Hand-over after the visit. The customer makes packaging machines and sells them through dealers to warehouses and small shippers. Their users wrap 10 to 60 pallets a day in different places and don't want to carry each one to a fixed machine. They need a self-propelled pallet stretch wrapper: it drives itself round a standing pallet and winds film up and down the load.

- Volume: 500 a year.
- Loads: 600 x 600 to 1200 x 1200 mm, up to 2.1 m high with the pallet. Most stand on 1200 x 800 pallets, 144 mm high. The film's lower edge must come within 100 mm of the floor.
- Film: standard rolls 500 mm wide, up to 300 mm across and 20 kg, on a 76 mm core. The user sets the tension, up to 90 N.
- Speed round the pallet: at least 55 m/min.
- Parked floor space: 1.8 x 1.4 m at most. Mass with film: 350 kg at most. Height in transport: 1.5 m at most.
- One person leads it from pallet to pallet. A truck with forks 120 wide and 40 thick must be able to lift it.
- Power: 24 V on board, 300 W on average, five hours' running, recharged overnight from 100 to 240 V mains.
- Dusty halls with some splashing: IP54.
- Safety to EN 415-6. If it meets a person head-on at full speed, it must stop before anything rigid reaches them, and push with no more than 500 N. Nothing raised may fall if its suspension fails, and nothing coming down may crush a foot.
- Factory cost: 3,000 euros at most.

The maker has a general machine-building shop for plate, tube, bar, machining, welding, painting, wiring and assembly. It has regular suppliers of castings, plastics, rubber, gears, springs, treatments and electronics.

# The design

## What the load and the roll ask

With a full roll the machine may weigh about 312 kg. At 2% rolling drag that is 61 N, and the film adds 90 N. The drive must therefore pull 151 N.

Five hours at 300 W take 1500 Wh. Two 12 V, 75 Ah batteries in series hold 1800 Wh.

The carriage and its trolley are estimated at 37 kg. With a 20 kg roll, the lift carries 57 x 9.81 = 559 N. I set its top speed at 76 mm/s, so 1800 mm of lift takes 24 s.

## Choices that set the layout

| Question | Taken | Weighed | Why it loses |
|---|---|---|---|
| Finding the way | sprung feeler wheel that turns the front wheels | scanner and steering motor | another drive and sensor against a 3,000 euro cost |
| Wheelbase | 600 mm | 800 mm | parked length grows from 1625 to 1825 mm, over the limit |
| Lift | chain loop | Tr20 x 4 screw, 2.2 m long | 76 mm/s needs 1140 rpm; it whips near 390 |
| Film tension | friction brake | powered stretching rollers | a third motor in a 300 W budget |
| Batteries | 75 Ah | 60 Ah | 1440 Wh, under the 1500 needed |
| Mast | folds forward | fixed | stands 2.6 m high in transport |

## Following the pallet

The feeler wheel and both front wheels turn together on one kingpin. A spring swings the feeler toward the pallet. If the cart drifts away, it steers in; if it comes too close, the pallet pushes the feeler and steers it out.

With the wheels straight, the spring is stretched by 116 mm at 2.8 N/mm, so it pulls 327 N on an 84 mm lever. That gives 28 N m, or 84 N at the feeler, 330 mm ahead of the kingpin. The 115 mm high feeler wheel spans the pallet's top boards, and its height can be set.

A sensor in the deck sees the steering swing in at each corner, so the controller can count laps. It sits in a curved slot, so the angle at which it switches can be set.

The person leading the machine pulls down a tiller on the same yoke. Two springs raise it again.

## One driven wheel

The right rear wheel sits on a 40:1 worm gearmotor. It needs 151 N x 0.15 m = 22.7 N m of the 25 N m rating, and 58 rpm gives 55 m/min. The drive pulls 307 mm off the middle, which puts roughly 151 x 307 / 600 = 77 N sideways on the front axle. A second drive isn't needed. The gearbox supplier must confirm the overhung wheel load.

In turns the driven wheel is the outer one. On a radius of about 0.87 m round a 600 mm load, 58 rpm would leave the cart's middle at 55 x 0.87/1.18 = 41 m/min, so the motor goes up to 58 x 1.18/0.87 = 79 rpm. A 250 W motor gives 25 N m only up to 70 rpm; I take a 300 W one, which gives it at 84. A notched disc on the left wheel's axle passes a sensor in the bulkhead and gives eight pulses a turn. The controller holds the mean of both wheels to 55 m/min, and stops the cart if either count fails. If the controller itself failed, 84 rpm would drive the cart at 79 m/min. Its 270 J would take 270 / (730 + 300) = 0.26 m plus 0.04 m of delay, more than the bumper has. So a second small controller on the board reads both counts too, and above 57 m/min it opens the contactor and sets the brakes. From there a stop on a wet floor takes 141 / (400 + 300) = 0.20 m plus 0.03 m. The motor draws 16 A instead of 13, so the board's bridge must be tested for heat in its closed box.

The left wheel runs free in two 6205 bearings. Their flanged housing also carries the kingpin and shares the gearbox's bolt pattern, so one turned piece does two jobs.

The batteries lie ahead of the rear axle, where they balance the carriage behind it. The mast leans 4 degrees forward, so the carriage comes 126 mm closer to the axle over its 1800 mm of lift.

## Mast, lift and fall catch

Two folded 2.5 mm shells, joined by a front strip, make a 256 x 220 mm mast with two channels inside. Eight nylon rollers guide the trolley. Four of them sit on eccentric bushes, which take up the scatter of the welded mast.

The lift motor gives 22 N m on a sprocket of 30.5 mm pitch radius: 720 N against 559 N plus friction. Its worm is self-locking and it has a brake.

The trolley hangs on a sliding anchor. If the chain breaks, the anchor drops and a pawl swings into a ladder of 36 mm pitch. The blow is estimated at 30 kN, so the pawl is wear plate and its pivot is 28 mm S355.

## Film brake

At 90 N the 80 mm roller needs 3.6 N m. With friction of 0.35 on a 76 mm drum, the shoe presses with about 270 N. The arm multiplies the spring by 161/75, so the spring gives 126 N, or 8 mm of squeeze. A knob sets it, and a cam lifts the shoe for threading film.

## Meeting people

At 55 m/min the cart holds 312 x 0.917² / 2 = 131 J. A 1.2 mm spring-steel hoop with foam on it gives way while the driven wheel brakes. About 730 N of braking and 300 N from the hoop stop the cart in 130 mm, after 29 mm of delay. There are about 240 mm to the steering parts. A 2 mm hoop would be 4.6 times as stiff and would break the 500 N limit.

A loose plate under the carriage opens one of three switches when it meets a foot, and has 16 mm of travel. But a 300 mm roll reaches 102 mm past that plate, and a foot under its rim isn't sensed. The plate must be widened to cover the whole roll. These switches, the bumper's and the emergency stop each have two contacts. One set opens the contactor and sets the brakes; the other blocks the dangerous movement at the motor bridges.

## Materials and processes for 500 a year

| Pieces | Material | Process | What it asks of the shape |
|---|---|---|---|
| Chassis, mast, trolley, carriage frame | S235 | laser, folding, welding, powder coat | flat blanks, tabs that locate plates |
| Fall-catch ladder; pawl | S355; 450 HB wear plate | laser | plain profiles |
| Tiller, feeler arm | S235 flat oval tube | bending, drilling | wide bends, sleeves at bolts |
| Housings; stub axle; kingpin, front axle | 11SMnPb30; C45; S355 | turning | round steps |
| Hood, pod, mast cap, head cover | ABS | vacuum forming | draft, open undersides, trimmed holes |
| Nose inserts | ABS | injection moulding | thin, even wall |
| Bumper hoop; facing | spring steel; foam rubber | laser and rolling; moulding | constant section |
| Guide rollers; idler bushes | PA6; acetal | turning | short round pieces |
| Idler tubes | aluminium 6063 | sawing, reaming | plain tube |
| Fascias, display pane | acrylic | laser | flat sheet |

An injection mould for a 900 mm hood would load 500 pieces a year too heavily.

Motors, wheels, chain, bearings, batteries, charger, switches and sensors are bought.

## Leads

The control board lies in a closed box on the bulkhead, and all 22 cables enter through one membrane plate. The carriage's two cables run in an energy chain beside the lift chain. The tiller's lead passes up through the drilled kingpin, so steering only twists it. A loop between the mast and the bulkhead lets the mast fold.

## Assembly and service

1. Weld and coat the frames.
2. Fit the electrics, rear axle, steering and bumper.
3. Slide the trolley and lift drive into the mast, and close the chain through a side hatch.
4. Pin and lock the mast in the chassis, and fit the pod.
5. Build the carriage on a bench and bolt it to the trolley.
6. Fit the batteries, hood and tiller.

The hood props open for service, and lifts off for a battery change once the tiller is down. The mains inlet is outside it. The lined brake shoe can be changed without its arm. After a fall catch, the pawl, ladder and rollers must be checked.

## Check against the brief

| Target | Verdict |
|---|---|
| 600 to 1200 mm loads | to be tested; the hood should clear a 600 mm load's corners by about 40 mm |
| 2.1 m load; film within 100 mm of floor | height met: the film's upper edge reaches 2.35 m; lower edge to be tested: it leaves the carriage about 90 mm up, but the leaning mast sends film that trails behind slightly upward. About 140 mm of trailing use up the 10 mm in hand, so its path must be worked out, and the roll set lower if need be |
| 500 mm, 20 kg roll | met: at 300 mm across it clears the hood by about 25 mm, and the lift pulls 720 N against 559 N plus friction |
| 90 N film tension | to be tested; depends on the lining's friction |
| 55 m/min | met on the straight, at 58 rpm; not shown in the tightest turn round a 600 mm load, where 79 of the motor's 84 rpm leave 6% on an estimated radius. The supplier must give its speed on drained batteries |
| 1.8 x 1.4 m parked | met: 1.63 x 1.24 m with a full roll |
| 350 kg | met: 312 kg |
| 1.5 m in transport | met: 1.26 m, roll removed |
| Led by one person | to be tested |
| Forks 120 x 40 | met: pockets are 134 x 45 inside; the carriage must be raised first |
| 24 V; 300 W average | 24 V met; draw to be tested, as the motors are rated 420 W together |
| Five hours; overnight charge | to be tested; 1500 of 1800 Wh, if the supplier confirms 75 Ah at the five-hour rate, and 63 Ah at 10 A takes over six hours |
| IP54 | to be tested; the hood is vented, so the enclosures inside it must seal |
| Head-on stop, 500 N | to be tested; about 160 to 170 mm on a dry floor and 220 mm on a wet one, with up to 400 N |
| Fall and foot protection, EN 415-6 | missed at the bumper's flanks and under a full roll's rim; fall protection, and foot protection elsewhere, to be tested |
| 3,000 euros | not costed; to be priced for 500 a year before release; served by feeler steering, one drive, the friction brake, the shared housing and formed covers |

Two weak spots stay open. The traction motor has about 10% in hand at full film tension, but at 3% rolling drag it would need 27.3 N m. The drag must be measured, and a stronger motor taken if it is that high. Folding the mast needs a hoist, and the customer must say whether the users have one.

## Wet floors and swinging flanks

Only one wheel brakes, so a wet floor lengthens the stop. At 65 m/min the cart would hold 182 J. At half the grip they take 182 / (400 + 300) = 0.26 m plus the delay, and there are only 240 mm. That is why the controller holds the cart to 55 m/min: its 131 J take 0.19 m, or about 0.22 m with the delay. That is close, so the stop must be tested wet.

One more I can't accept. The bumper's flanks have just 29 mm of give, though the nose swings sideways in turns. The switches and brackets behind them must make way for a two-channel contact strip in the foam, which leaves about 110 mm to the front wheels; whether that is enough has to be worked out from a stop in a turn.

The model that follows still has the switches and brackets. The flanks and the short plate under the roll hold up its release, even for trials among people.

design.py (build123d, millimetres) builds the pieces and their assembly, and ends with product, the parts list, where each made piece names the folder of its shop programs. Its other words: bodies: what moves as one, the first standing still; joins: how the copies of a body hold; joints: a tree, each at 0 in the pose drawn; holds_by: the pair that keeps a setting, or hand, or load; stops: copies that meet at the end of a range; couples: gears, screws, belts and cables; followers: pushed along until they touch; rolls: how it runs on the floor; springs: their two ends; cables: drawn only; order: each copy with the way it comes from, and how far; show: about six seconds of the product at work; comes_out: pulls right out; along: threaded on before the wire is fixed; carries: the load of its use; yearly: how many are made in a year; spec: the ratings, loads, sizes and flows of such a product; drives: what moves each axis; tools: tool points with their payload. Part 1 of 6:

FILE: design.py
"""Self-propelled pallet stretch wrapper. X points forward, the origin lies on the floor under the rear axle."""

from functools import cache
from math import acos, asin, atan2, ceil, cos, degrees, hypot, pi, radians, sin, sqrt, tan

from build123d import *


# ---------------------------------------------------------------- Main sizes
WHEEL_R, WHEEL_WIDTH, WHEEL_IN = 150, 58, 278  # rear wheels; WHEEL_IN is their inner face
WHEELBASE, FRONT_WHEEL_R, FRONT_WHEEL_IN = 600, 100, 71
STEER, STEER_LOCK = 31, 50  # steering angle as it stands, and at each stop
MAST_X, MAST_LEAN, MAST_FOLD = -105, 4, 86
MAST_DEPTH, MAST_WIDTH, MAST_CORNER, MAST_SHEET = 256, 220, 28, 2.5
MAST_FOOT, MAST_HEAD = 100, 2490  # ends of the mast, along it
STROKE = 1800
PLATE = 8
BUFFER = (40, 30)  # rubber buffers of the lift and the steering
STEERING = Pos(WHEELBASE, 0, 0) * Rot(0, 0, STEER)  # frame of all that turns with the kingpin
MAST = Pos(MAST_X, 0, 0) * Rot(0, MAST_LEAN, 0)  # frame of the mast, the trolley and the carriage

# ---------------------------------------------------------------- Sketches and features that many pieces share
UP = (Align.CENTER, Align.CENTER, Align.MIN)
DOWN = (Align.CENTER, Align.CENTER, Align.MAX)
PITCH = {3: 0.5, 4: 0.7, 5: 0.8, 6: 1, 8: 1.25, 10: 1.5, 12: 1.75}
TAP_DRILL = {3: 2.5, 4: 3.3, 5: 4.2, 6: 5, 8: 6.8, 10: 8.5, 12: 10.2}
CLEAR = {3: 3.4, 4: 4.5, 5: 5.5, 6: 6.6, 8: 9, 10: 11, 12: 13.5}  # ISO 273, medium
CLINCH = {4: (5.4, 7.9, 2), 6: (8.7, 11, 4)}  # clinch nuts: hole, body, height


def polar(radius, angle, about=(0, 0)):
    return (about[0] + radius * cos(radians(angle)), about[1] + radius * sin(radians(angle)))


def ring_of(radius, count, first=0, about=(0, 0)):
    return [polar(radius, first + k * 360 / count, about) for k in range(count)]


def grid(xs, ys):
    return [(x, y) for x in xs for y in ys]


def both(value):
    return (-value, value)


def mirrored(half):
    """The corners of an outline that is symmetric about X, from those of one side."""
    return [*half, *[(p[0], -p[1], *p[2:]) for p in reversed(half) if p[1]]]


def across(axis, at=0):
    """The plane square to an axis. Its coordinates are y, z across X; x, z across Y; x, y across Z. It faces +X, -Y or +Z."""
    return {"X": Plane.YZ.offset(at), "Y": Plane.XZ.offset(-at), "Z": Plane.XY.offset(at)}[axis]


def rounded_path(corners, closed):
    """Lines and arcs through corners (x, y) or (x, y, radius); a negative radius is a chamfer."""
    points, turns = [Vector(c[0], c[1]) for c in corners], []
    for k, (corner, p) in enumerate(zip(corners, points)):
        if len(corner) < 3 or not corner[2] or not closed and k in (0, len(points) - 1):
            turns.append((p, None, p))
            continue
        a, b = (points[k - 1] - p).normalized(), (points[(k + 1) % len(points)] - p).normalized()
        half, r = acos(a.dot(b)) / 2, corner[2]
        turns.append((p - a * r, None, p - b * r) if r < 0 else (p + a * (r / tan(half)), p + (a + b).normalized() * (r / sin(half) - r), p + b * (r / tan(half))))
    edges = []
    for k, (start, middle, end) in enumerate(turns):
        if middle is not None:
            edges.append(Edge.make_three_point_arc(start, middle, end))
        elif (end - start).length > 1e-5:
            edges.append(Edge.make_line(start, end))
        if (closed or k + 1 < len(turns)) and (turns[(k + 1) % len(turns)][0] - end).length > 1e-5:
            edges.append(Edge.make_line(end, turns[(k + 1) % len(turns)][0]))
    return Wire(edges)


def outline(corners, plane=Plane.XY):
    """A sketch with these corners, each (x, y) or (x, y, radius), that faces the way its plane does."""
    area = sum(a[0] * b[1] - a[1] * b[0] for a, b in zip(corners, [*corners[1:], corners[0]]))
    return plane * Face(rounded_path(corners if area > 0 else corners[::-1], True))


def panel(x0, x1, y0, y1, radius=0, plane=Plane.XY):
    return outline([(x0, y0, radius), (x1, y0, radius), (x1, y1, radius), (x0, y1, radius)], plane)


def oblong(length, width):
    return panel(*both(length / 2), *both(width / 2), min(length, width) / 2)


def folded(line, thick, radius, plane=Plane.XY):
    """The section of folded sheet. One face runs through the corners of line and the metal lies to its left; a corner may name its own inside radius."""
    points = [Vector(p[0], p[1]) for p in line]
    ways = [(b - a).normalized() for a, b in zip(points, points[1:])]
    near, far = [], []
    for k, p in enumerate(points):
        a, b = ways[max(k - 1, 0)], ways[min(k, len(ways) - 1)]
        q = p + Vector(-a.Y - b.Y, a.X + b.X) * (thick / (1 + a.dot(b)))
        turn, r = a.cross(b).Z, line[k][2] if len(line[k]) > 2 else radius
        near.append((p.X, p.Y, (r + thick * (turn > 0)) * (abs(turn) > 1e-6)))
        far.append((q.X, q.Y, (r + thick * (turn < 0)) * (abs(turn) > 1e-6)))
    return outline(near + far[::-1], plane)


def half_section(profile):
    """The sketch to revolve about Z, from corners (diameter, z) or (diameter, z, radius)."""
    return outline([(p[0] / 2, *p[1:]) for p in profile], Plane.XZ)


def block(x0, x1, y0, y1, z0, z1, radius=0, mode=Mode.ADD):
    extrude(panel(min(x0, x1), max(x0, x1), min(y0, y1), max(y0, y1), radius, across("Z", min(z0, z1))), abs(z1 - z0), mode=mode)


def bosses(d, points, height, plane=Plane.XY, mode=Mode.ADD):
    """Round bosses that stand on a plane; a negative height goes behind it."""
    with Locations(*[plane.location * Pos(*p) for p in points]):
        Cylinder(d / 2, abs(height), align=UP if height > 0 else DOWN, mode=mode)


def holes(d, points, plane=Plane.XY, depth=None):
    """Holes from a plane into what lies behind it, or right through the piece."""
    with Locations(*[plane.location * Pos(*p) for p in points]):
        Cylinder(d / 2, depth or 6000, align=DOWN if depth else Align.CENTER, mode=Mode.SUBTRACT)


def tapped(d, depth, points=((0, 0),), plane=Plane.XY):
    """Blind threads from a plane into what lies behind it. The core hole goes three pitches deeper, and ends in the drill's point."""
    core, floor = TAP_DRILL[d], -depth - 3 * PITCH[d]
    for place in at(plane, points):
        revolve(place * half_section([(0, 0), (d, 0), (d, -depth), (core, -depth), (core, floor), (0, floor - 0.3 * core)]), Axis.Z.located(place), mode=Mode.SUBTRACT)


def countersunk(d, points, plane=Plane.XY):
    """Clearance holes through the piece, with seats for ISO 10642 heads on the side that the plane faces."""
    holes(CLEAR[d], points, plane)
    for place in at(plane, points):
        revolve(place * half_section([(0, 0), (2.25 * d, 0), (0, -1.125 * d)]), Axis.Z.located(place), mode=Mode.SUBTRACT)


def turned(profile):
    """A round piece about Z."""
    with BuildPart() as piece:
        revolve(half_section(profile), Axis.Z)
    return piece.part


def tube(d, wall, length):
    with BuildPart() as piece:
        Cylinder(d / 2, length, align=UP)
        holes(d - 2 * wall, [(0, 0)])
    return piece.part


def moved(place, *point):
    """Where a point of a frame lies in the product."""
    return list((place * Pos(*point)).position)


def heading(place, *way):
    return list((place * Pos(*way)).position - place.position)


def window(sketch, depth=3000):
    """Cuts a sketch through all that lies within depth of its plane."""
    extrude(sketch, depth, both=True, mode=Mode.SUBTRACT)


def at(plane, points=((0, 0),), flip=False):
    """Places on a plane, with Z along its normal or, flipped, against it."""
    return [plane.location * Pos(*p) * Rot(180 * flip, 0, 0) for p in points]


def sides(y, points, which=(-1, 1)):
    """Places (x, z) on the faces at -y and +y, with Z pointing outward."""
    return [place for side in which for place in at(across("Y", side * y), points, side > 0)]


# ---------------------------------------------------------------- Chassis, welded from plate
FLOOR_Z, FLOOR_THICK, DECK_Z = 40, 6, 250  # upper face of the floor, lower face of the deck
TAIL_X, NOSE_X, WALL_Y, WALL_THICK = -196, 404, 262, 6  # ends of the side walls, and their inner face
SKID_Z = 15  # a skid behind each rear wheel catches the cart if it rocks back with its carriage raised
SKIRT_Y, SKIRT_THICK, SKIRT_RETURN, SKIRT_ARCH = 335, 4, 250, 160
ARM_NOTCH, SKIRT_NOTCH = (314, 170, 160), 304  # x, y, z of the corner left open for the feeler arm as it sinks into its buffer, and x in the skirt
POCKET_Y, POCKET_TOP, POCKET_THICK = (120, 260), 88, 3  # fork pockets
BULKHEAD_X, BULKHEAD_THICK, BULKHEAD_TOP = 72, 4, 535
HOOD_LUG, HOOD_SEAT, HOOD_TONGUE, STAY_PIVOT = 260, 335, 16, (260, 290)
HUB_PILOT, HUB_SCREWS = 70, ring_of(45, 4, 45)  # the same seat takes the gearbox and both bearing housings
AXLE_SCREWS = [(x, WHEEL_R + z) for x, z in HUB_SCREWS]
CHEEK_Y, CHEEK_TOP = MAST_WIDTH / 2 + 1, 765
MAST_PIVOT, MAST_LOCK, MAST_STOP = (84, 750), (34, 750), (84, 640)  # on the mast's side
MAST_BUSH, STOP_SLOT_PLAY = 20, 1.5  # play at each side of the stop bush, for the scatter of two weldments
CHEEK_TABS, CHEEK_TAB = (180, 420), 40  # tabs that set the cheeks in the bulkhead
BATTERY, BATTERY_X, BATTERY_GAP = (310, 175, 205), 237, 10
TRAY_Z = POCKET_TOP + POCKET_THICK
CLAMP_RODS = [(BATTERY_X + x, 0) for x in both(90)]
CHARGER_AT, BOARD_AT, SOUNDER_AT, EARTH_AT = (-190, 405), (188, 416), (-165, 255), (-138, 522)  # on the back of the bulkhead
CONTACTOR_AT, FUSE_AT, BRANCH_AT = (218, 375), (224, 466), (214, 527)  # on its front, beside the batteries' way up
INLET_AT, INLET_HOLE, INLET_SCREWS = (198, 130), 36, grid(both(19), both(19))  # mains inlet in the left rear wall
ISOLATOR_AT, ISOLATOR_HOLE, ISOLATOR_SCREWS = (-296, 203), 36, grid([0], both(27))  # battery switch in the right skirt's front
WALL_CABLE_HOLE = (320, 203)
LASHING_BOLTS = grid(both(55), [76])  # in the front wall; they hold the cart to a bracket in its crate
CHARGER_SCREWS, CONTACTOR_SCREWS, SMALL_SCREWS = grid(both(60), both(70)), grid([0], both(48)), grid(both(30), [0])
BOARD, BOARD_STANDOFF = (110, 160), 10
BOARD_SCREWS = grid(both(BOARD[0] / 2 - 6), both(BOARD[1] / 2 - 6))
# The board lies in a closed box, whose walls are welded all round to the bulkhead. Its cover seats on four pillars and squeezes a foam gasket by a third
BOX, BOX_AT, BOX_SHEET, BOX_CORNER, BOX_PILLAR, BOX_GASKET = (168, 200, 48), (23, 0), 2, 4, 50, 3  # inside sizes, and its middle from the board's
COVER_SCREWS = grid([BOX_AT[0] + x for x in both(BOX[0] / 2 - 12)], both(BOX[1] / 2 - 9))
BOX_SEAT = 304  # the bulkhead reaches so far to the left
PLUG_X, PLUG_FIRST, PLUG_PITCH = -46, -64, 8  # a column of keyed signal plugs on the control board; only those with the same pin-out are alike
SIGNALS = {  # the diameter of each plug's cable
    "beacon": 3.5, "upper limit": 3.5, "lift brake": 5, "lower limit": 3.5, "photocell": 4, "corner": 3.5, "guard": 5, "pod": 6.5,
    "contactor": 3, "stop": 4, "tiller": 4, "charger": 3.5, "sounder": 3.5, "left bumper": 5, "brake": 5, "right bumper": 5, "left wheel": 3,
}
PLUGS = {name: PLUG_FIRST + k * PLUG_PITCH for k, name in enumerate(SIGNALS)}
TERMINAL_PITCH, TERMINALS = 7.5, {"lift": -44, "traction": 6, "supply": 44}  # first pole of each power terminal, on its outer edge
ENTRY, ENTRY_AT = (36, 112), (86, 20)  # every cable enters the box through a membrane plate in the bulkhead; its cut-out, and its middle from the board's
ENTRY_HOLES = {name: (u, v, d) for (name, d), (v, u) in zip(SIGNALS.items(), grid((-38, -29, -20, 0, 9, 51), (-11, 0, 11)))}
ENTRY_HOLES |= {("lift", 0.5): (9, -48, 9), ("traction", 0.5): (9, -10, 9), ("supply", 0): (9, 22, 3), ("supply", 1): (9, 32, 6), ("supply", 2): (9, 42, 6)}
SMALL_GROMMET, GROMMET, LARGE_GROMMET, HARNESS_GROMMET = 16, 20, 32, (66, 38)  # holes for cables
BULKHEAD_CABLE_HOLE = (-226, 277)
WHEEL_SENSOR_AT = (196, WHEEL_R)  # in the bulkhead, in line with the edge of the left wheel's pulse disc
BUMPER_SCREWS = grid([278], (62, 118))  # y, z
SWITCH_BRACKET_SCREWS = grid((155, 232), [58])
FRONT_CABLE_HOLES = grid(both(226), [128])


def shifted(points, by):
    return [(x + by[0], y + by[1]) for x, y in points]


def on_cheek(point):
    """Where a point of the mast's side lies on the cheek."""
    return tuple(moved(MAST, point[0], 0, point[1])[::2])


def make_floor_plate():
    with BuildPart() as floor:
        block(TAIL_X, NOSE_X, *both(WALL_Y), 0, FLOOR_THICK)
        holes(20, grid((-100, 240), both(60)))  # drains
        holes(6, CLAMP_RODS)
    return floor.part


def side_wall(nose, more=()):
    """The hood rests on the lug, whose tongue locates it; the spur at the tail carries a hand that leans on it"""
    half = [(20, DECK_Z), (20, HOOD_SEAT), (HOOD_TONGUE / 2, HOOD_SEAT), (HOOD_TONGUE / 2, HOOD_SEAT + 22, -4)]
    lug = [(HOOD_LUG + side * p[0], *p[1:]) for side in (1, -1) for p in half[::side]]
    spur = [(TAIL_X, HOOD_TAIL_RIM - 0.3), (TAIL_X - 14, HOOD_TAIL_RIM - 0.3), (TAIL_X - 14, HOOD_TAIL_RIM - 8, 4), (TAIL_X, HOOD_TAIL_RIM - 30)]
    skid = [(TAIL_X, FLOOR_Z), (TAIL_X - 10, SKID_Z, 3), (TAIL_X + 60, SKID_Z, 20), (TAIL_X + 110, FLOOR_Z - FLOOR_THICK)]
    with BuildPart() as wall:
        extrude(outline([*skid, (NOSE_X, FLOOR_Z - FLOOR_THICK), *nose, *lug, (TAIL_X, DECK_Z), *spur]), WALL_THICK)
        holes(HUB_PILOT + 0.4, [(0, WHEEL_R)])
        holes(CLEAR[8], [*AXLE_SCREWS, *more])
    return wall.part


def make_drive_wall():
    with BuildPart() as wall:
        add(side_wall([(NOSE_X, DECK_Z)]))
        holes(GROMMET, [WALL_CABLE_HOLE])
    return wall.part


def make_free_wall():
    return side_wall([(NOSE_X, ARM_NOTCH[2]), (ARM_NOTCH[0], ARM_NOTCH[2], 10), (ARM_NOTCH[0], DECK_Z)], [STAY_PIVOT])


def make_front_wall():
    _, y, z = ARM_NOTCH
    with BuildPart() as wall:
        extrude(outline([(-WALL_Y, FLOOR_Z), (WALL_Y, FLOOR_Z), (WALL_Y, z), (y, z, 10), (y, DECK_Z), (-WALL_Y, DECK_Z)]), WALL_THICK)
        holes(GROMMET, FRONT_CABLE_HOLES)
        holes(8, LASHING_BOLTS)
        holes(6, [(side * y, z) for y, z in SWITCH_BRACKET_SCREWS for side in (-1, 1)])
    return wall.part


def make_rear_wall():
    with BuildPart() as wall:
        block(POCKET_Y[0] + 8, WALL_Y, POCKET_TOP, DECK_Z, 0, BULKHEAD_THICK)
    return wall.part


def make_inlet_wall():
    with BuildPart() as wall:
        add(make_rear_wall())
        holes(INLET_HOLE, [INLET_AT])
        holes(4, shifted(INLET_SCREWS, INLET_AT))
    return wall.part


def make_fork_pocket():
    half, high = (POCKET_Y[1] - POCKET_Y[0]) / 2, POCKET_TOP - FLOOR_Z
    with BuildPart() as pocket:
        extrude(folded([(half, 0), (half, high), (-half, high), (-half, 0)], POCKET_THICK, POCKET_THICK, Plane.YZ), NOSE_X - WALL_THICK - TAIL_X)
    return pocket.part


def make_bulkhead():
    half = [(POCKET_Y[0] - 0.5, FLOOR_Z), (POCKET_Y[0] - 0.5, POCKET_TOP), (WALL_Y, POCKET_TOP), (WALL_Y, DECK_Z)]
    top = [(WALL_Y, 290, 10), (BOX_SEAT, 304, 8), (BOX_SEAT, BULKHEAD_TOP, 12), (4 - WALL_Y, BULKHEAD_TOP, 12)]
    from_board = lambda x, y: (BOARD_AT[0] + x, BOARD_AT[1] - y)
    with BuildPart() as bulkhead:
        extrude(outline([*half, *top, *[(-y, z) for y, z in half[::-1]]]), BULKHEAD_THICK)
        window(Pos(*from_board(*ENTRY_AT)) * panel(*both(ENTRY[0] / 2), *both(ENTRY[1] / 2), 3))
        holes(4, [*shifted(CHARGER_SCREWS, CHARGER_AT), *shifted(CONTACTOR_SCREWS, CONTACTOR_AT), *shifted(COVER_SCREWS, BOARD_AT), *shifted(SMALL_SCREWS, FUSE_AT), *shifted(SMALL_SCREWS, SOUNDER_AT)])
        holes(4, [*shifted(BOARD_SCREWS, BOARD_AT), *shifted(SMALL_SCREWS, BRANCH_AT), EARTH_AT])
        holes(LARGE_GROMMET, [BULKHEAD_CABLE_HOLE])
        holes(12, [WHEEL_SENSOR_AT])
        for place in grid(both(CHEEK_Y + PLATE / 2), CHEEK_TABS):
            window(Pos(*place) * panel(*both(PLATE / 2 + 0.2), *both(CHEEK_TAB / 2 + 0.2)))
    return bulkhead.part


def make_battery_tray():
    half = BATTERY[1] + BATTERY_GAP / 2 + 2 * POCKET_THICK
    with BuildPart() as tray:
        extrude(folded([(-half, 50), (-half, 0), (half, 0), (half, 50)], POCKET_THICK, POCKET_THICK, across("X", BULKHEAD_X + BULKHEAD_THICK)), NOSE_X - WALL_THICK - BULKHEAD_X - BULKHEAD_THICK)
        holes(CLEAR[6] + 1, CLAMP_RODS)
    return tray.part


def make_battery_clamp():
    with BuildPart() as clamp:
        extrude(folded([(-40, 28), (-40, 0), (40, 0), (40, 28)], 3, 3, across("X", BATTERY_X - 120)), 240)
        holes(CLEAR[6], CLAMP_RODS)
    return clamp.part


def skirt(side):
    front = NOSE_X + SKIRT_THICK
    line = [(100, side * SKIRT_Y), (front, side * SKIRT_Y), (front, side * SKIRT_RETURN)]
    with BuildPart() as piece:
        extrude(folded(line[::-side], SKIRT_THICK, 6, across("Z", FLOOR_Z)), DECK_Z - FLOOR_Z)
        holes(2 * SKIRT_ARCH, [(0, WHEEL_R)], Plane.XZ)
        holes(CLINCH[6][0], [(side * y, z) for y, z in BUMPER_SCREWS], Plane.YZ)
        if side > 0:
            window(panel(SKIRT_NOTCH, 500, ARM_NOTCH[2], 300, 10, Plane.XZ))
        else:
            holes(ISOLATOR_HOLE, [ISOLATOR_AT], Plane.YZ)
            holes(4, shifted(ISOLATOR_SCREWS, ISOLATOR_AT), Plane.YZ)
    return piece.part


def make_right_skirt():
    return skirt(-1)


def make_left_skirt():
    return skirt(1)


def make_deck():
    with BuildPart() as deck:
        extrude(outline(mirrored([(WHEELBASE + 64, 60, 40), (WHEELBASE, 150, 60), (480, SKIRT_Y, 60), (130, SKIRT_Y, 6), (165, WALL_Y - 62, 6), (NOSE_X - WALL_THICK, WALL_Y - 62, 8)])), PLATE)
        holes(HUB_PILOT + 0.4, [(WHEELBASE, 0)])
        holes(CLEAR[8], shifted(HUB_SCREWS, (WHEELBASE, 0)))
        holes(STOP_POST + 0.3, [STOP_POST_AT])
        window(AT_LOCK * Pos(BUFFER_REACH, BUFFER_SEAT + PLATE / 2) * panel(*both(BUFFER_TAB / 2 + 0.2), *both(PLATE / 2 + 0.2)))
        holes(4, [DECK_CLIP])
        with BuildSketch():
            SlotArc(Edge.make_three_point_arc(*[polar(CORNER_R, CORNER_ANGLE + k * CORNER_SETTING, (WHEELBASE, 0)) for k in (-1, 0, 1)]), 12.5)
        extrude(amount=PLATE, mode=Mode.SUBTRACT)
        holes(LATCH_PIN + 1, [moved(STEERING, *LATCH_AT, 0)[:2]])
        for y in (WALL_Y, -WALL_Y - WALL_THICK):
            window(panel(HOOD_LUG - 20.3, HOOD_LUG + 20.3, y - 0.3, y + WALL_THICK + 0.3))
    return deck.part


def make_mast_cheek():
    pivot, stop = on_cheek(MAST_PIVOT), on_cheek(MAST_STOP)
    radius, start = hypot(stop[0] - pivot[0], stop[1] - pivot[1]), degrees(atan2(stop[1] - pivot[1], stop[0] - pivot[0]))
    short, tab = degrees(STOP_SLOT_PLAY / radius), [(0, -1), (BULKHEAD_THICK, -1), (BULKHEAD_THICK, 1), (0, 1)]
    tabs = [(BULKHEAD_X + x, z + side * CHEEK_TAB / 2) for z in CHEEK_TABS for x, side in tab]
    with BuildPart() as cheek:
        extrude(outline([(-2, FLOOR_Z), (BULKHEAD_X, FLOOR_Z), *tabs, (BULKHEAD_X, BULKHEAD_TOP), (62, CHEEK_TOP + 4, 12), (-112, CHEEK_TOP + 4, 20), (-112, 660, 60), (-2, 540, 60)]), PLATE)
        holes(MAST_BUSH + 0.25, [pivot])  # both holes are drilled in line through the welded chassis
        holes(CLEAR[12], [on_cheek(MAST_LOCK)])
        with BuildSketch():  # the stop bush runs in this slot when the mast is folded
            SlotArc(Edge.make_three_point_arc(*[polar(radius, start - turn, pivot) for turn in (short, MAST_FOLD / 2, MAST_FOLD - short)]), MAST_BUSH + 0.2 + 2 * STOP_SLOT_PLAY)
        extrude(amount=PLATE, mode=Mode.SUBTRACT)
    return cheek.part


def box_outline(beyond):
    """The inside of the board's box, or what lies so far beyond it."""
    return Pos(*BOX_AT) * panel(*both(BOX[0] / 2 + beyond), *both(BOX[1] / 2 + beyond), BOX_CORNER + beyond)


def make_box_wall():
    """One of two halves, which meet in a butt weld on each side."""
    x, y = BOX[0] / 2, BOX[1] / 2
    with BuildPart() as wall:
        extrude(folded([(-x, 0), (-x, y), (x, y), (x, 0)], BOX_SHEET, BOX_CORNER), BOX[2])
    return wall.part


def make_board_cover():
    with BuildPart() as cover:
        extrude(box_outline(BOX_SHEET + 3), BOX_SHEET)
        holes(CLEAR[4], COVER_SCREWS)
    return cover.part


def circuit_board(size, screws, d):
    with BuildPart() as board:
        block(*both(size[0] / 2), *both(size[1] / 2), 0, 1.6)
        holes(d, screws)
    return board.part


def make_control_board():
    return circuit_board(BOARD, BOARD_SCREWS, 4.3)


# ---------------------------------------------------------------- Bumper: a hoop of spring steel with a foam rubber facing
# The hoop is soft enough to give way for the whole of a stop. From 55 m/min the cart has 131 J, and the brake acts after 29 mm; it holds the driven tyre at its grip, 730 N with the rolling drag.
# The cart then stands after 160 to 170 mm, or about 220 mm on a wet floor, with 243 mm from the nose to the tiller. At 220 mm the band pushes 250 N, or 400 N with its facing, and bears 1190 MPa of the 1440 that it springs back from.
BUMPER_Z, BUMPER_FACING, BUMPER_BAND = (35, 147), 54, 1.2
BUMPER_FRONT, BUMPER_R, BUMPER_Y, BUMPER_GAP = 1016, 262, 294, 30  # inner face of the band: its nose, radius and root; gap between skirt and facing
BUMPER_ROOT = NOSE_X + SKIRT_THICK + BUMPER_BAND
BUMPER_SPREAD = asin(BUMPER_R / hypot(BUMPER_FRONT - BUMPER_R - BUMPER_ROOT, BUMPER_Y)) - atan2(BUMPER_Y, BUMPER_FRONT - BUMPER_R - BUMPER_ROOT)
BUMPER_APEX = BUMPER_ROOT - BUMPER_Y / tan(BUMPER_SPREAD)  # where its two straight sides would meet


def band_y(x):
    """The inner face of the band's straight side."""
    return (x - BUMPER_APEX) * tan(BUMPER_SPREAD)


# A vane on each flank of the band lies over a switch, whose roller stands in the vane's V. When the flank moves 3.5 mm, inward or outward, the V presses the roller down
# and forces both contacts open, and the flat of the vane keeps them so. That takes about 65 N on the nose and 12 to 35 N elsewhere; the tightest turn sways a flank by under 2 mm.
SWITCH_X, SWITCH_INSET, SWITCH_SHELF, SWITCH_PLATE, SWITCH_SETTING = 560, 45, 80, 4, 6
SWITCH_ROLLER, SWITCH_GAP = 10, 1
VANE_Z, VANE_LENGTH, VANE_REACH, VANE_SHEET, VANE_V, VANE_SLOPE = 104, 60, 96, 1.5, 12, 25  # V: its half width
VANE_RIDGE, VANE_SCREWS = VANE_Z + VANE_V * tan(radians(VANE_SLOPE)), grid(both(18), [VANE_Z + 17])
FLANKS = [Pos(SWITCH_X, side * band_y(SWITCH_X)) * Rot(0, 0, side * degrees(BUMPER_SPREAD) + 180 * (side > 0)) for side in (-1, 1)]  # X along the band, Y inward
SWITCH_AT = tuple(moved(FLANKS[1], 0, SWITCH_INSET, 0)[:2])


def make_bumper_band():
    line = [(BUMPER_ROOT, BUMPER_Y - 42), (BUMPER_ROOT, BUMPER_Y), (BUMPER_APEX, 0, BUMPER_R), (BUMPER_ROOT, -BUMPER_Y), (BUMPER_ROOT, 42 - BUMPER_Y)]
    with BuildPart() as band:
        extrude(folded(line, BUMPER_BAND, 8, across("Z", BUMPER_Z[0] + 8)), BUMPER_Z[1] - BUMPER_Z[0] - 16)
        for side in (-1, 1):
            holes(CLEAR[6] + 0.4, [(side * y, z) for y, z in BUMPER_SCREWS], across("X", BUMPER_ROOT + 1), 4)
        for flank in FLANKS:
            holes(CLEAR[6], VANE_SCREWS, Plane(flank * Rot(90, 0, 0)).offset(4), 6)
    return band.part


def make_bumper_facing():
    lean, x = -BUMPER_SPREAD, BUMPER_ROOT + BUMPER_GAP
    apex = BUMPER_APEX + BUMPER_BAND / sin(lean)
    y = (apex - x) * tan(lean)
    path = Plane.XY.offset(BUMPER_Z[0]) * rounded_path([(x, y), (apex, 0, BUMPER_R + BUMPER_BAND), (x, -y)], False)
    high = BUMPER_Z[1] - BUMPER_Z[0]
    with BuildPart() as facing:
        sweep(outline([(0, 0), (BUMPER_FACING, 0), (BUMPER_FACING, high, 9), (0, high, 4)], Plane(path @ 0, x_dir=(sin(lean), cos(lean), 0), z_dir=path % 0)), path)
    return facing.part


def make_bumper_vane():
    line = [(0, VANE_Z + 30), (0, VANE_Z), (SWITCH_INSET - VANE_V, VANE_Z), (SWITCH_INSET, VANE_RIDGE), (SWITCH_INSET + VANE_V, VANE_Z), (VANE_REACH, VANE_Z)]
    with BuildPart() as vane:
        extrude(folded(line, VANE_SHEET, VANE_SHEET, across("X", -VANE_LENGTH / 2)), VANE_LENGTH)
        holes(CLEAR[6], VANE_SCREWS, Plane.XZ)
    return vane.part


def switch_bracket(side):
    """Its slots centre the roller in the V. The band can come 29 mm inward before it meets the shelf."""
    x, y = SWITCH_AT
    shelf = [(NOSE_X - 1, 140), (NOSE_X + 30, 140), (x + 20, y - 16, 6), (x + 20, y + 14, 6), (NOSE_X + 30, 246), (NOSE_X - 1, 246)]
    with BuildPart() as bracket:
        extrude(folded([(x + 21, SWITCH_SHELF), (NOSE_X, SWITCH_SHELF), (NOSE_X, FLOOR_Z + 6)], SWITCH_PLATE, SWITCH_PLATE, Plane.XZ), 300, both=True)
        extrude(outline([(p[0], side * p[1], *p[2:]) for p in shelf]), 200, mode=Mode.INTERSECT)
        holes(12, [(x, side * y)])
        for across_it, z in SWITCH_BRACKET_SCREWS:
            window(Plane.YZ * Pos(side * across_it, z) * oblong(CLEAR[6] + SWITCH_SETTING, CLEAR[6]))
    return bracket.part


def make_right_switch_bracket():
    return switch_bracket(-1)


def make_left_switch_bracket():
    return switch_bracket(1)


# ---------------------------------------------------------------- Rear wheels, and behind them the bearing housings
HOUSING_ENDS, HOUSING_FLANGE = (-10, 60), 8
HOUSING_SEAT = 51.98
HOUSING = [(HOUSING_SEAT, HOUSING_ENDS[0], -0.5), (HUB_PILOT, HOUSING_ENDS[0], -1), (HUB_PILOT, 0), (110, 0, -0.5), (110, HOUSING_FLANGE, -0.5), (HUB_PILOT, HOUSING_FLANGE), (HUB_PILOT, HOUSING_ENDS[1], -1), (HOUSING_SEAT, HOUSING_ENDS[1], -0.5),
           (HOUSING_SEAT, HOUSING_ENDS[1] - 15), (45, HOUSING_ENDS[1] - 15), (45, HOUSING_ENDS[0] + 15), (HOUSING_SEAT, HOUSING_ENDS[0] + 15)]  # two seats for 6205 bearings
HOUSING_BEARINGS = (HOUSING_ENDS[0], HOUSING_ENDS[1] - 15)
BEARING_SPACER = [(25.2, 0), (32, 0), (32, HOUSING_ENDS[1] - HOUSING_ENDS[0] - 30), (25.2, HOUSING_ENDS[1] - HOUSING_ENDS[0] - 30)]
WHEEL_HUB = 44
STUB_COLLAR = WALL_Y - WHEEL_IN
STUB_ENDS = (STUB_COLLAR - WHEEL_HUB + 0.5, HOUSING_ENDS[1] + 0.1)
STUB_AXLE = [(0, STUB_ENDS[0]), (24.97, STUB_ENDS[0], -1), (24.97, STUB_COLLAR), (32, STUB_COLLAR), (32, HOUSING_ENDS[0]), (25, HOUSING_ENDS[0]), (25, STUB_ENDS[1], -1), (0, STUB_ENDS[1])]
END_THREAD = 22
END_WASHER = [(CLEAR[10], 0), (32, 0, -0.5), (32, 4, -0.5), (CLEAR[10], 4)]
DISC_D, DISC_THICK, DISC_SCREWS = 276, 1.5, ring_of(110, 3, 90)  # the plain disc that covers each wheel
PULSE_D, PULSE_THICK, PULSES = 108, 4, 8  # the notched disc on the stub axle; its teeth pass the wheel sensor at 3 mm


def make_bearing_housing():
    with BuildPart() as housing:
        revolve(half_section(HOUSING), Axis.Z)
        holes(8, HUB_SCREWS)
    return housing.part


def make_bearing_spacer():
    return turned(BEARING_SPACER)


def tapped_ends(d, depth, ends):
    tapped(d, depth, plane=Plane((0, 0, ends[0]), z_dir=(0, 0, -1)))
    tapped(d, depth, plane=across("Z", ends[1]))


def make_stub_axle():
    with BuildPart() as axle:
        revolve(half_section(STUB_AXLE), Axis.Z)
        tapped_ends(10, END_THREAD, STUB_ENDS)
    return axle.part


def make_end_washer():
    return turned(END_WASHER)


def make_pulse_disc():
    with BuildPart() as disc:
        bosses(PULSE_D, [(0, 0)], PULSE_THICK)
        holes(CLEAR[10], [(0, 0)])
        holes(24, ring_of(PULSE_D / 2, PULSES, 180 / PULSES))
    return disc.part


def make_wheel_disc():
    with BuildPart() as disc:
        bosses(DISC_D, [(0, 0)], DISC_THICK)
        holes(30, [(0, 0)])
        holes(CLEAR[5] + 0.5, DISC_SCREWS)
    return disc.part


HOOD_RIM, HOOD_TAIL_RIM, HOOD_WALL, HOOD_DRAFT, HOOD_HALF = 270, 170, 3, 3, 358
HOOD_DECK, HOOD_SLOPE = (75, 626), 10.5  # a point (x, z) of the flat deck between the fins, and its fall toward the nose
HOOD_SLOT = (80, 134, 16)  # front edge, half width and corner radius of the opening for the mast
HOOD_ARCH, HOOD_BLEND, HOOD_LEDGE = 166, 7, (6, 6)  # the ledge along the belt: its width and rise
HOOD_NOTCH = (120, 290, 306, 12)  # under the nose on the feeler's side: from, to, top, corner radius
HOOD_VENT = [(-62, 232, 4), (52, 230, 4), (-22, 268, 4)]  # on each shoulder, seen from above
HOOD_RIBS = [  # from the nose to the tail: rim (x, y), belt height, shoulder, foot of the fin, crest of the fin, edge of the deck (x, y)
    ((686, 0), 385, (624, 0, 478), (506, 0, 541), (468, 0, 566), (428, 0)),
    ((681, 105), 385, (612, 90, 474), (500, 58, 540), (464, 47, 566), (424, 37)),
    ((666, 203), 386, (582, 174, 469), (480, 114, 538), (448, 92, 568), (412, 73)),
    ((636, 279), 388, (536, 243, 470), (443, 160, 541), (418, 128, 573), (388, 102)),
    ((578, 327), 391, (476, 289, 484), (392, 190, 549), (373, 153, 582), (351, 123)),
    ((490, 349), 396, (402, 310, 510), (327, 206, 561), (317, 166, 597), (303, 135)),
    ((380, 357), 402, (311, 317, 540), (251, 212, 576), (245, 172, 617), (239, 140)),
    ((260, HOOD_HALF), 409, (206, 319, 566), (166, 215, 591), (164, 174, 639), (162, 142)),
    ((140, HOOD_HALF), 416, (100, 320, 584), (82, 216, 602), (82, 175, 660), (82, 142)),
    ((20, HOOD_HALF), 422, (4, 320, 594), (2, 216, 609), (2, 175, 679), (2, 142)),
    ((-80, 356), 427, (-68, 318, 598), (-66, 216, 613), (-66, 175, 694), (-56, 141)),
    ((-152, 339), 430, (-122, 301, 599), (-114, 210, 615), (-108, 170, 704), (-84, 134)),
    ((-197, 288), 432, (-158, 253, 599), (-145, 184, 616), (-130, 151, 707), (-98, 118)),
    ((-212, 200), 433, (-171, 175, 599), (-156, 130, 617), (-137, 108, 707), (-103, 84)),
    ((-214, 100), 433, (-173, 88, 599), (-158, 66, 617), (-138, 54, 707), (-104, 42)),
    ((-214, 0), 433, (-173, 0, 599), (-158, 0, 617), (-138, 0, 707), (-104, 0)),
]
NOSE_INSERT = [(88, 366, 6), (74, 338, 8), (250, 322, 200), (303, 322, 4), (276, 367, 24)]  # seen from the front
NOSE_INSERT_THICK = 2.5
HOOD_BRACKET = (44, 3, 255, 48)  # length, sheet, inner end, height of the bonded flange
# The hood tips forward on two pins inside its nose, with the steering parked on its latch, until it meets the tiller's grip. It stays shut for charging, since the mains inlet is outside.
# The keyholes of its hinge line up with the pins' flats only from 46 degrees on, which is past the stay and the grip, so they are locked whenever it is propped.
# With the tiller pulled down it opens that far, and comes off forward and upward for a change of batteries.
HOOD_PIVOT, HOOD_OPEN, HOOD_PROPPED = (662, 294), 39.4, 35
HINGE_Y, HINGE_SHEET, HINGE_LEAN, NOSE_R = 72, 2, 50, 1090  # outer face of the lugs, sheet, lean of the lugs, radius of the nose inside
HOOD_PIN_D, HOOD_PIN_HIGH, HOOD_PIN_FLATS, HOOD_PIN_SPIGOT = 18, 6, 12, 10  # its flats lie along the lug's edges
HOOD_PIN = [(0, -PLATE - 4), (HOOD_PIN_SPIGOT, -PLATE - 4, -0.5), (HOOD_PIN_SPIGOT, 0), (HOOD_PIN_D, 0), (HOOD_PIN_D, HOOD_PIN_HIGH, -0.5), (0, HOOD_PIN_HIGH)]
STAY_THICK, STAY_SWING, STAY_HEEL = 4, 100, 45


def bezier(points, t):
    while len(points) > 1:
        points = [a + (b - a) * t for a, b in zip(points, points[1:])]
    return points[0]


def closed_curve(points):
    return Edge.make_spline(points, periodic=True, parameters=list(range(len(points) + 1)))


@cache
def hood_bands():
    """The outer skin as rings of points, in bands: skirt, flank and fin, the two blends of the ledge above the skirt, and the blend at the fin's root."""
    deck = lambda x: HOOD_DECK[1] - (x - HOOD_DECK[0]) * tan(radians(HOOD_SLOPE))
    ribs = [(row, 1) for row in HOOD_RIBS[::-1]] + [(row, -1) for row in HOOD_RIBS[1:-1]]
    rim = closed_curve([Vector(row[0][0], side * row[0][1], HOOD_RIM) for row, side in ribs])
    skirt, belt_line, ledge, flank, fin_root, fin = [], [], [], [], [], []
    toward = lambda corner, other, far=HOOD_BLEND: corner + (other - corner).normalized() * far
    for k, ((foot, belt, *upper, edge), side) in enumerate(ribs):
        foot = Vector(foot[0], side * foot[1], HOOD_RIM)
        inward, half = rim.tangent_at(foot).cross(Vector(0, 0, 1)), hypot(*HOOD_LEDGE) / 2
        lean = Vector(0, 0, 1) + inward * tan(radians(HOOD_DRAFT))
        shoulder, valley, crest = (Vector(x, side * y, z) for x, y, z in upper)
        belt, edge = foot + lean * (belt - HOOD_RIM), Vector(edge[0], side * edge[1], deck(edge[0]))
        step = belt + inward * HOOD_LEDGE[0] + Vector(0, 0, HOOD_LEDGE[1])
        skirt.append([foot + lean * (HOOD_TAIL_RIM - 20 - HOOD_RIM), toward(belt, foot, half)])
        belt_line.append([bezier([toward(belt, foot, half), belt, toward(belt, step, half)], j / 3) for j in range(4)])
        ledge.append([bezier([toward(belt, step, half), step, toward(step, shoulder, half)], j / 3) for j in range(4)])
        flank.append([bezier([toward(step, shoulder, half), shoulder, shoulder, toward(valley, shoulder)], j / 9) for j in range(10)])
        fin_root.append([bezier([toward(valley, shoulder), valley, toward(valley, crest)], j / 3) for j in range(4)])
        fin.append([bezier([toward(valley, crest), crest, crest, edge], j / 9) for j in range(10)])
    curves = [[closed_curve(list(ring)) for ring in zip(*band)] for band in (skirt, belt_line, ledge, flank, fin_root, fin)]
    return [[[Vector(curve.geom_adaptor().Value(k / 2)) for k in range(2 * len(ribs))] for curve in band] for band in curves]


@cache
def hood_skin(depth=0.0):
    """The hood as one solid, with its skin moved in by depth."""
    bands, normals = hood_bands(), []
    for band in bands:
        along = lambda j, k: band[1][k] - band[0][k] if len(band) == 2 else (band[1][k] * 4 - band[0][k] * 3 - band[2][k] if j == 0 else band[j][k] * 3 - band[j - 1][k] * 4 + band[j - 2][k] if j == len(band) - 1 else band[j + 1][k] - band[j - 1][k])
        normals.append([[along(j, k).cross(ring[(k + 1) % len(ring)] - ring[k - 1]).normalized() for k in range(len(ring))] for j, ring in enumerate(band)])
    normals.append([[Vector(sin(radians(HOOD_SLOPE)), 0, cos(radians(HOOD_SLOPE)))] * len(bands[0][0])])
    for lower, upper in zip(normals, normals[1:]):
        lower[-1] = upper[0] = [(a + b) / (1 + a.dot(b)) for a, b in zip(lower[-1], upper[0])]
    normals[0][0] = [Vector(n.X, n.Y) / (1 - n.Z**2) for n in normals[0][0]]
    wires = [[Wire([closed_curve([p - n * depth for p, n in zip(ring, ways)])]) for ring, ways in zip(band, band_ways)] for band, band_ways in zip(bands, normals)]
    faces = [Shell.make_loft(band[j : j + 4]).face() for band in wires for j in range(0, len(band) - 1, 3)]
    return Solid(Shell([*faces, Face(wires[0][0]), Face(wires[-1][-1])])).fix()


def hood_rim_line():
    """The lower edge, seen from the side: level from the nose, arched over the wheel, and lower behind it."""
    front, back = (sqrt(HOOD_ARCH**2 - (z - WHEEL_R) ** 2) for z in (HOOD_RIM, HOOD_TAIL_RIM))
    return [(front, HOOD_RIM), (0, WHEEL_R + HOOD_ARCH), (-back, HOOD_TAIL_RIM)]


def hood_notch_line():
    inner, outer, top, radius = HOOD_NOTCH
    return [(inner, HOOD_RIM), (inner, top, radius), (outer, top, radius), (outer, HOOD_RIM)]


def hood_vents():
    return [[(x, side * y, r) for x, y, r in HOOD_VENT] for side in (-1, 1)]


def make_hood():
    arch = hood_rim_line()
    with BuildPart() as hood:
        add(hood_skin())
        add(hood_skin(HOOD_WALL), mode=Mode.SUBTRACT)
        with BuildSketch(Plane.XZ):
            with BuildLine():
                Polyline(arch[2], (-300, HOOD_TAIL_RIM), (-300, 0), (800, 0), (800, HOOD_RIM), arch[0])
                ThreePointArc(*arch)
            make_face()
        extrude(amount=400, both=True, mode=Mode.SUBTRACT)
        block(-400, HOOD_SLOT[0], *both(HOOD_SLOT[1]), 0, 800, HOOD_SLOT[2], Mode.SUBTRACT)
        extrude(outline([(HOOD_NOTCH[0], 0), *hood_notch_line()[1:3], (HOOD_NOTCH[1], 0)], across("X", 500)), 300, mode=Mode.SUBTRACT)
        for vent in hood_vents():
            extrude(outline(vent, across("Z", 500)), 300, mode=Mode.SUBTRACT)
    return hood.part


def nose_insert_pad(side):
    """All that lies behind the face of a nose insert."""
    with BuildPart() as pad:
        extrude(outline([(side * y, z, r) for y, z, r in NOSE_INSERT], across("X", 560)), 200)
        add(hood_skin(-NOSE_INSERT_THICK), mode=Mode.INTERSECT)
    return pad.part


def make_nose_insert(side):
    with BuildPart() as insert:
        add(nose_insert_pad(side))
        add(hood_skin(-0.05), mode=Mode.SUBTRACT)
    return insert.part


def make_right_nose_insert():
    return make_nose_insert(-1)


def make_left_nose_insert():
    return make_nose_insert(1)


def make_hood_bracket():
    """Bonded inside the hood; its slot drops over a tongue of the side wall."""
    length, sheet, inner, high = HOOD_BRACKET
    skin = lambda z: HOOD_HALF - HOOD_WALL - 0.15 - (HOOD_SEAT + z - HOOD_RIM) * tan(radians(HOOD_DRAFT))
    with BuildPart() as bracket:
        extrude(folded([(inner, 0), (skin(0), 0), (skin(high), high)], sheet, sheet, across("X", -length / 2)), length)
        window(panel(*both(HOOD_TONGUE / 2 + 5), WALL_Y - 0.6, WALL_Y + WALL_THICK + STAY_THICK + 2, 0.5))
    return bracket.part


def make_hood_hinge():
    """Rolled to the hood's nose and bonded inside it. Each ear has a keyhole that opens downward."""
    inside = HOOD_RIBS[0][0][0] - HOOD_WALL - 0.12 - (HOOD_PIVOT[1] - HOOD_RIM) * tan(radians(HOOD_DRAFT))
    nose = Pos(inside, 0, HOOD_PIVOT[1]) * Rot(0, -HOOD_DRAFT, 0)
    half, mouth = HINGE_Y + 0.5 + HINGE_SHEET, HOOD_PIN_FLATS / 2 + 0.4
    lean = asin((half - 12) / NOSE_R)
    apex = NOSE_R / cos(lean) - NOSE_R
    line = [(-50, -half), (apex - half * tan(lean), -half), (apex, 0, NOSE_R - HINGE_SHEET), (apex - half * tan(lean), half), (-50, half)]
    with BuildPart() as bracket:
        extrude(nose * folded(line, HINGE_SHEET, HINGE_SHEET, across("Z", -18)), 76)
        extrude(nose * outline([(5, -20), (5, 58), (-18, 58, 4), (-46, 8, 16), (-46, -18, 4), (-12, -18), (-12, -20)], Plane.XZ), 100, both=True, mode=Mode.INTERSECT)
        holes(HOOD_PIN_D + 0.3, [HOOD_PIVOT], Plane.XZ)
        window(Plane.XZ * Pos(*HOOD_PIVOT) * outline([(-mouth - 5, -24), (-mouth, -11), (-mouth, 0), (mouth, 0), (mouth, -11), (mouth + 5, -24)]))
    return bracket.part


def make_hinge_lug():
    with BuildPart() as lug:
        extrude(Pos(*HOOD_PIVOT) * Rot(0, 0, -HINGE_LEAN) * panel(-13, 13, -100, 13, 13), PLATE)
        split(bisect_by=across("Y", DECK_Z + PLATE), keep=Keep.BOTTOM)
        holes(HOOD_PIN_SPIGOT + 0.2, [HOOD_PIVOT])
    return lug.part


def make_hood_pivot():
    with BuildPart() as pin:
        revolve(half_section(HOOD_PIN), Axis.Z)
        for side in (-1, 1):
            block(side * HOOD_PIN_FLATS / 2, side * 20, -20, 20, 0, HOOD_PIN_HIGH, mode=Mode.SUBTRACT)
    return pin.part


def make_hood_stay():
    """It lies on its foot on the deck. Swung up, its tongue goes into the slot of the hood's bracket."""
    seat = Vector(HOOD_LUG - HOOD_PIVOT[0], HOOD_SEAT - HOOD_PIVOT[1]).rotate(Axis.Z, -HOOD_PROPPED) + Vector(HOOD_PIVOT)
    length, drop = round((seat - Vector(STAY_PIVOT)).length) - 5, STAY_PIVOT[1] - DECK_Z - PLATE
    heel = polar(STAY_HEEL, 180 + degrees(asin(drop / STAY_HEEL)) - STAY_SWING)
    tip = [(length - 30, -10), (length, -18, 2), (length, -9), (length + 18, -7, 3)]
    with BuildPart() as stay:
        extrude(outline([heel, (-16, -16, 14), (90, -10, 6), (96, -drop, 3), (110, -drop, 3), (116, -10, 6), *mirrored(tip), (14, 16, 20), (heel[0] + 10, heel[1])]), STAY_THICK)
        holes(PIVOT_BUSH + 0.1, [(0, 0)])
    return stay.part


# ---------------------------------------------------------------- Steering, in its own frame
YOKE_Z, YOKE_THICK, YOKE_HALF = 225, 10, 39.5
KING_SEAT = DECK_Z + PLATE
LEVER_Z, LEVER_THICK, LEVER_HALF, LEVER_ANGLE, LEVER_R, LEVER_FLATS = KING_SEAT + HOUSING_ENDS[1] + 2, 10, 16, 135, 90, 20
KING_TOP = LEVER_Z + LEVER_THICK - 0.8
KINGPIN = [(0, YOKE_Z - 6), (25, YOKE_Z - 6, -1), (25, YOKE_Z + YOKE_THICK), (32, YOKE_Z + YOKE_THICK), (32, KING_SEAT + HOUSING_ENDS[0]), (25, KING_SEAT + HOUSING_ENDS[0]), (25, KING_TOP, -1), (0, KING_TOP)]
KING_SPACER = [(25.2, 0), (32, 0), (32, 2), (25.2, 2)]
STOP_POST, STOP_SLEEVE, STOP_Z = 20, 32, YOKE_Z - 2  # a post hangs from the deck, and the yoke's edge meets its rubber sleeve when it is steered against the spring
YOKE_EDGE, YOKE_FLANK = YOKE_HALF + 10, 50  # half width of the yoke, and the slant of its edge toward the feeler arm
STOP_POST_AT = tuple(moved(Pos(WHEELBASE, 0) * Rot(0, 0, -STEER_LOCK), 70, -YOKE_EDGE - STOP_SLEEVE / 2, 0)[:2])
SPRING_Z, SPRING_D, SPRING_EYE, SPRING_START = LEVER_Z + LEVER_THICK + 23, 40, (400, -235), 1.5
SPRING_POST = [(0, -LEVER_THICK), (12, -LEVER_THICK, -1), (12, 0), (20, 0), (20, 17), (12, 17), (12, 29), (20, 29), (20, 33, -1), (0, 33)]
SPRING_HOOK = polar(LEVER_R, LEVER_ANGLE + STEER, (WHEELBASE, 0))
SPRING_SPAN = hypot(SPRING_HOOK[0] - SPRING_EYE[0], SPRING_HOOK[1] - SPRING_EYE[1])
SPRING_LINE = Plane((*SPRING_EYE, SPRING_Z), x_dir=(0, 0, 1), z_dir=(SPRING_HOOK[0] - SPRING_EYE[0], SPRING_HOOK[1] - SPRING_EYE[1], 0)).location  # Z from the eye to the hook
STEERING_SPRING = {"wire": 4.5, "outer": SPRING_D, "active_coils": 32, "free_length": 219.5, "fitted_length": round(SPRING_SPAN - SPRING_START + 8.3, 1), "ends": "hooks"}
ANCHOR_BACK = 40
LATCH_AT, LATCH_PIN, LATCH_STROKE = (60, 165), 8, 8  # an indexing plunger in the yoke parks the steering in a hole of the deck

# The cart runs an oval round its load. The steering rises to 32.7 degrees or more at each corner of a load up to 1200 x 1200, and falls to 30.5 or less along each side, even of a 600 x 600 load.
# The corner sensor sees the yoke from 31.5 degrees to the stop. Two nuts clamp it in a curved slot, where it is set from 27 to 36 degrees; 29 suits loads up to 3600 long
CORNER_R, CORNER_ANGLE, CORNER_SETTING = 150, 113, 4.5
CORNER_SENSOR, CORNER_REACH = polar(CORNER_R, CORNER_ANGLE, (WHEELBASE, 0)), KING_SEAT - YOKE_Z - YOKE_THICK - 4
# The tiller's cable runs up the steering axis, through the kingpin and its hollow screw, so steering only twists it. A clip holds it at each end of that run
KING_BORE, KING_SCREW_BORE, YOKE_CLIP, DECK_CLIP, CLIP_OFFSET = TAP_DRILL[10], 5.5, (72, 9), (540, -66), 9
FRONT_HUB, FRONT_JOURNAL = 58, 19.9
FRONT_END = FRONT_WHEEL_IN + FRONT_HUB + 0.5
FRONT_AXLE = [(0, -FRONT_END), (FRONT_JOURNAL, -FRONT_END, -1), (FRONT_JOURNAL, -FRONT_WHEEL_IN), (25, -FRONT_WHEEL_IN), (25, FRONT_WHEEL_IN), (FRONT_JOURNAL, FRONT_WHEEL_IN), (FRONT_JOURNAL, FRONT_END, -1), (0, FRONT_END)]
TILLER_PIVOT, TILLER_SWING, PIVOT_BUSH = (145, 162), 60, 18  # so high that the lowered tiller passes over the bumper from lock to lock
TILLER_BAR_R, TILLER_BAR_ANGLE, TILLER_ANCHOR = 52, 90, (-12, 205)  # the front spring bar is also the tiller's stop
TILLER_BAR = polar(TILLER_BAR_R, TILLER_BAR_ANGLE, TILLER_PIVOT)
TILLER_SPRING_Y, TILLER_SPAN = 57, hypot(TILLER_BAR[0] - TILLER_ANCHOR[0], TILLER_BAR[1] - TILLER_ANCHOR[1])
BAR_HALF, BAR_THREAD = 63, 12
BAR_END = [(12, TILLER_SPRING_Y - 2), (10, TILLER_SPRING_Y - 2), (10, TILLER_SPRING_Y + 2), (12, TILLER_SPRING_Y + 2), (12, BAR_HALF, -0.5), (0, BAR_HALF)]  # with a groove for the hook
SPRING_BAR = [*[(p[0], -p[1], *p[2:]) for p in BAR_END[::-1]], *BAR_END]
# With the tiller right down, the two springs give 27 N m against 22 N m of its weight.
TILLER_SPRING = {"wire": 3.5, "outer": 21, "active_coils": 35, "free_length": 161, "fitted_length": round(TILLER_SPAN + 13.6, 1), "ends": "hooks"}
OVAL, OVAL_WALL = (80, 40), 2.5  # flat oval tube of the tiller and the feeler arm
TILLER_X, TILLER_FOOT, TILLER_KNEE, TILLER_R, TILLER_BEND, TILLER_GRIP = 203, 232, 525, 400, 60, 266
TILLER_TIP = Pos(TILLER_X - TILLER_R, 0, TILLER_KNEE) * Rot(0, -TILLER_BEND, 0) * Pos(TILLER_R, 0, TILLER_GRIP) * Rot(0, 90, 0)  # X runs back down the tube, Z out of its upper face
TILLER_SCREWS, TILLER_BUTTONS = grid([0], (250, 283, 316)), [(70, 0), (105, 0)]
CRUSH_SLEEVE = 16  # welded through the oval tubes at each bolt
LOOP_D, LOOP_WALL = 22, 2
LOOP = [(40, 30), (40, 198, 55), (250, 152, 120), (250, 30)]
BRACKET_THICK, BRACKET_IN, TILLER_PAD, TILLER_PAD_THICK = 4, OVAL[0] / 2 + 0.2, (190, 335), 6
FEELER, FEELER_D, FEELER_Z = (330, 632), 310, (102, 217)  # so far out that the hood clears the corners of a 600 x 600 load
ARM_ANGLE, ARM_REACH, ARM_END, ARM_HIGH = 48, 467, 505, 300  # along the arm: to the feeler, to its end
ARM = Pos(*polar(-ARM_REACH, ARM_ANGLE, FEELER), 0) * Rot(0, 0, ARM_ANGLE)
ARM_LOW = YOKE_Z - OVAL[1] / 2
ARM_PATH = [(15, ARM_LOW), (170, ARM_LOW, 120), (335, ARM_HIGH, 120), (ARM_END, ARM_HIGH)]
ARM_SCREWS, ARM_BORE = [(35, 0), (95, 0)], 35.25
# When the steering is let go, its spring swings the feeler arm into a rubber buffer. The buffer's lug stands between the side wall and the skirt, with a tab in the deck
AT_LOCK = Pos(WHEELBASE, 0) * Rot(0, 0, STEER_LOCK) * ARM  # frame of the arm as it meets the buffer
BUFFER_REACH, BUFFER_SEAT, BUFFER_LUG, BUFFER_TAB = 114.4, OVAL[0] / 2 + BUFFER[1], 62.3, 20  # along the arm and across it; widths of the lug and its tab
BUFFER_PLACE = AT_LOCK * at(across("Y", BUFFER_SEAT), [(BUFFER_REACH, ARM_LOW)])[0]
BOSS_Z, BOSS_SCREW = (264, 348), 336
FEELER_BOSS = [(22.25, BOSS_Z[0], -0.5), (35, BOSS_Z[0], -1), (35, BOSS_Z[1], -1), (22.25, BOSS_Z[1], -0.5)]
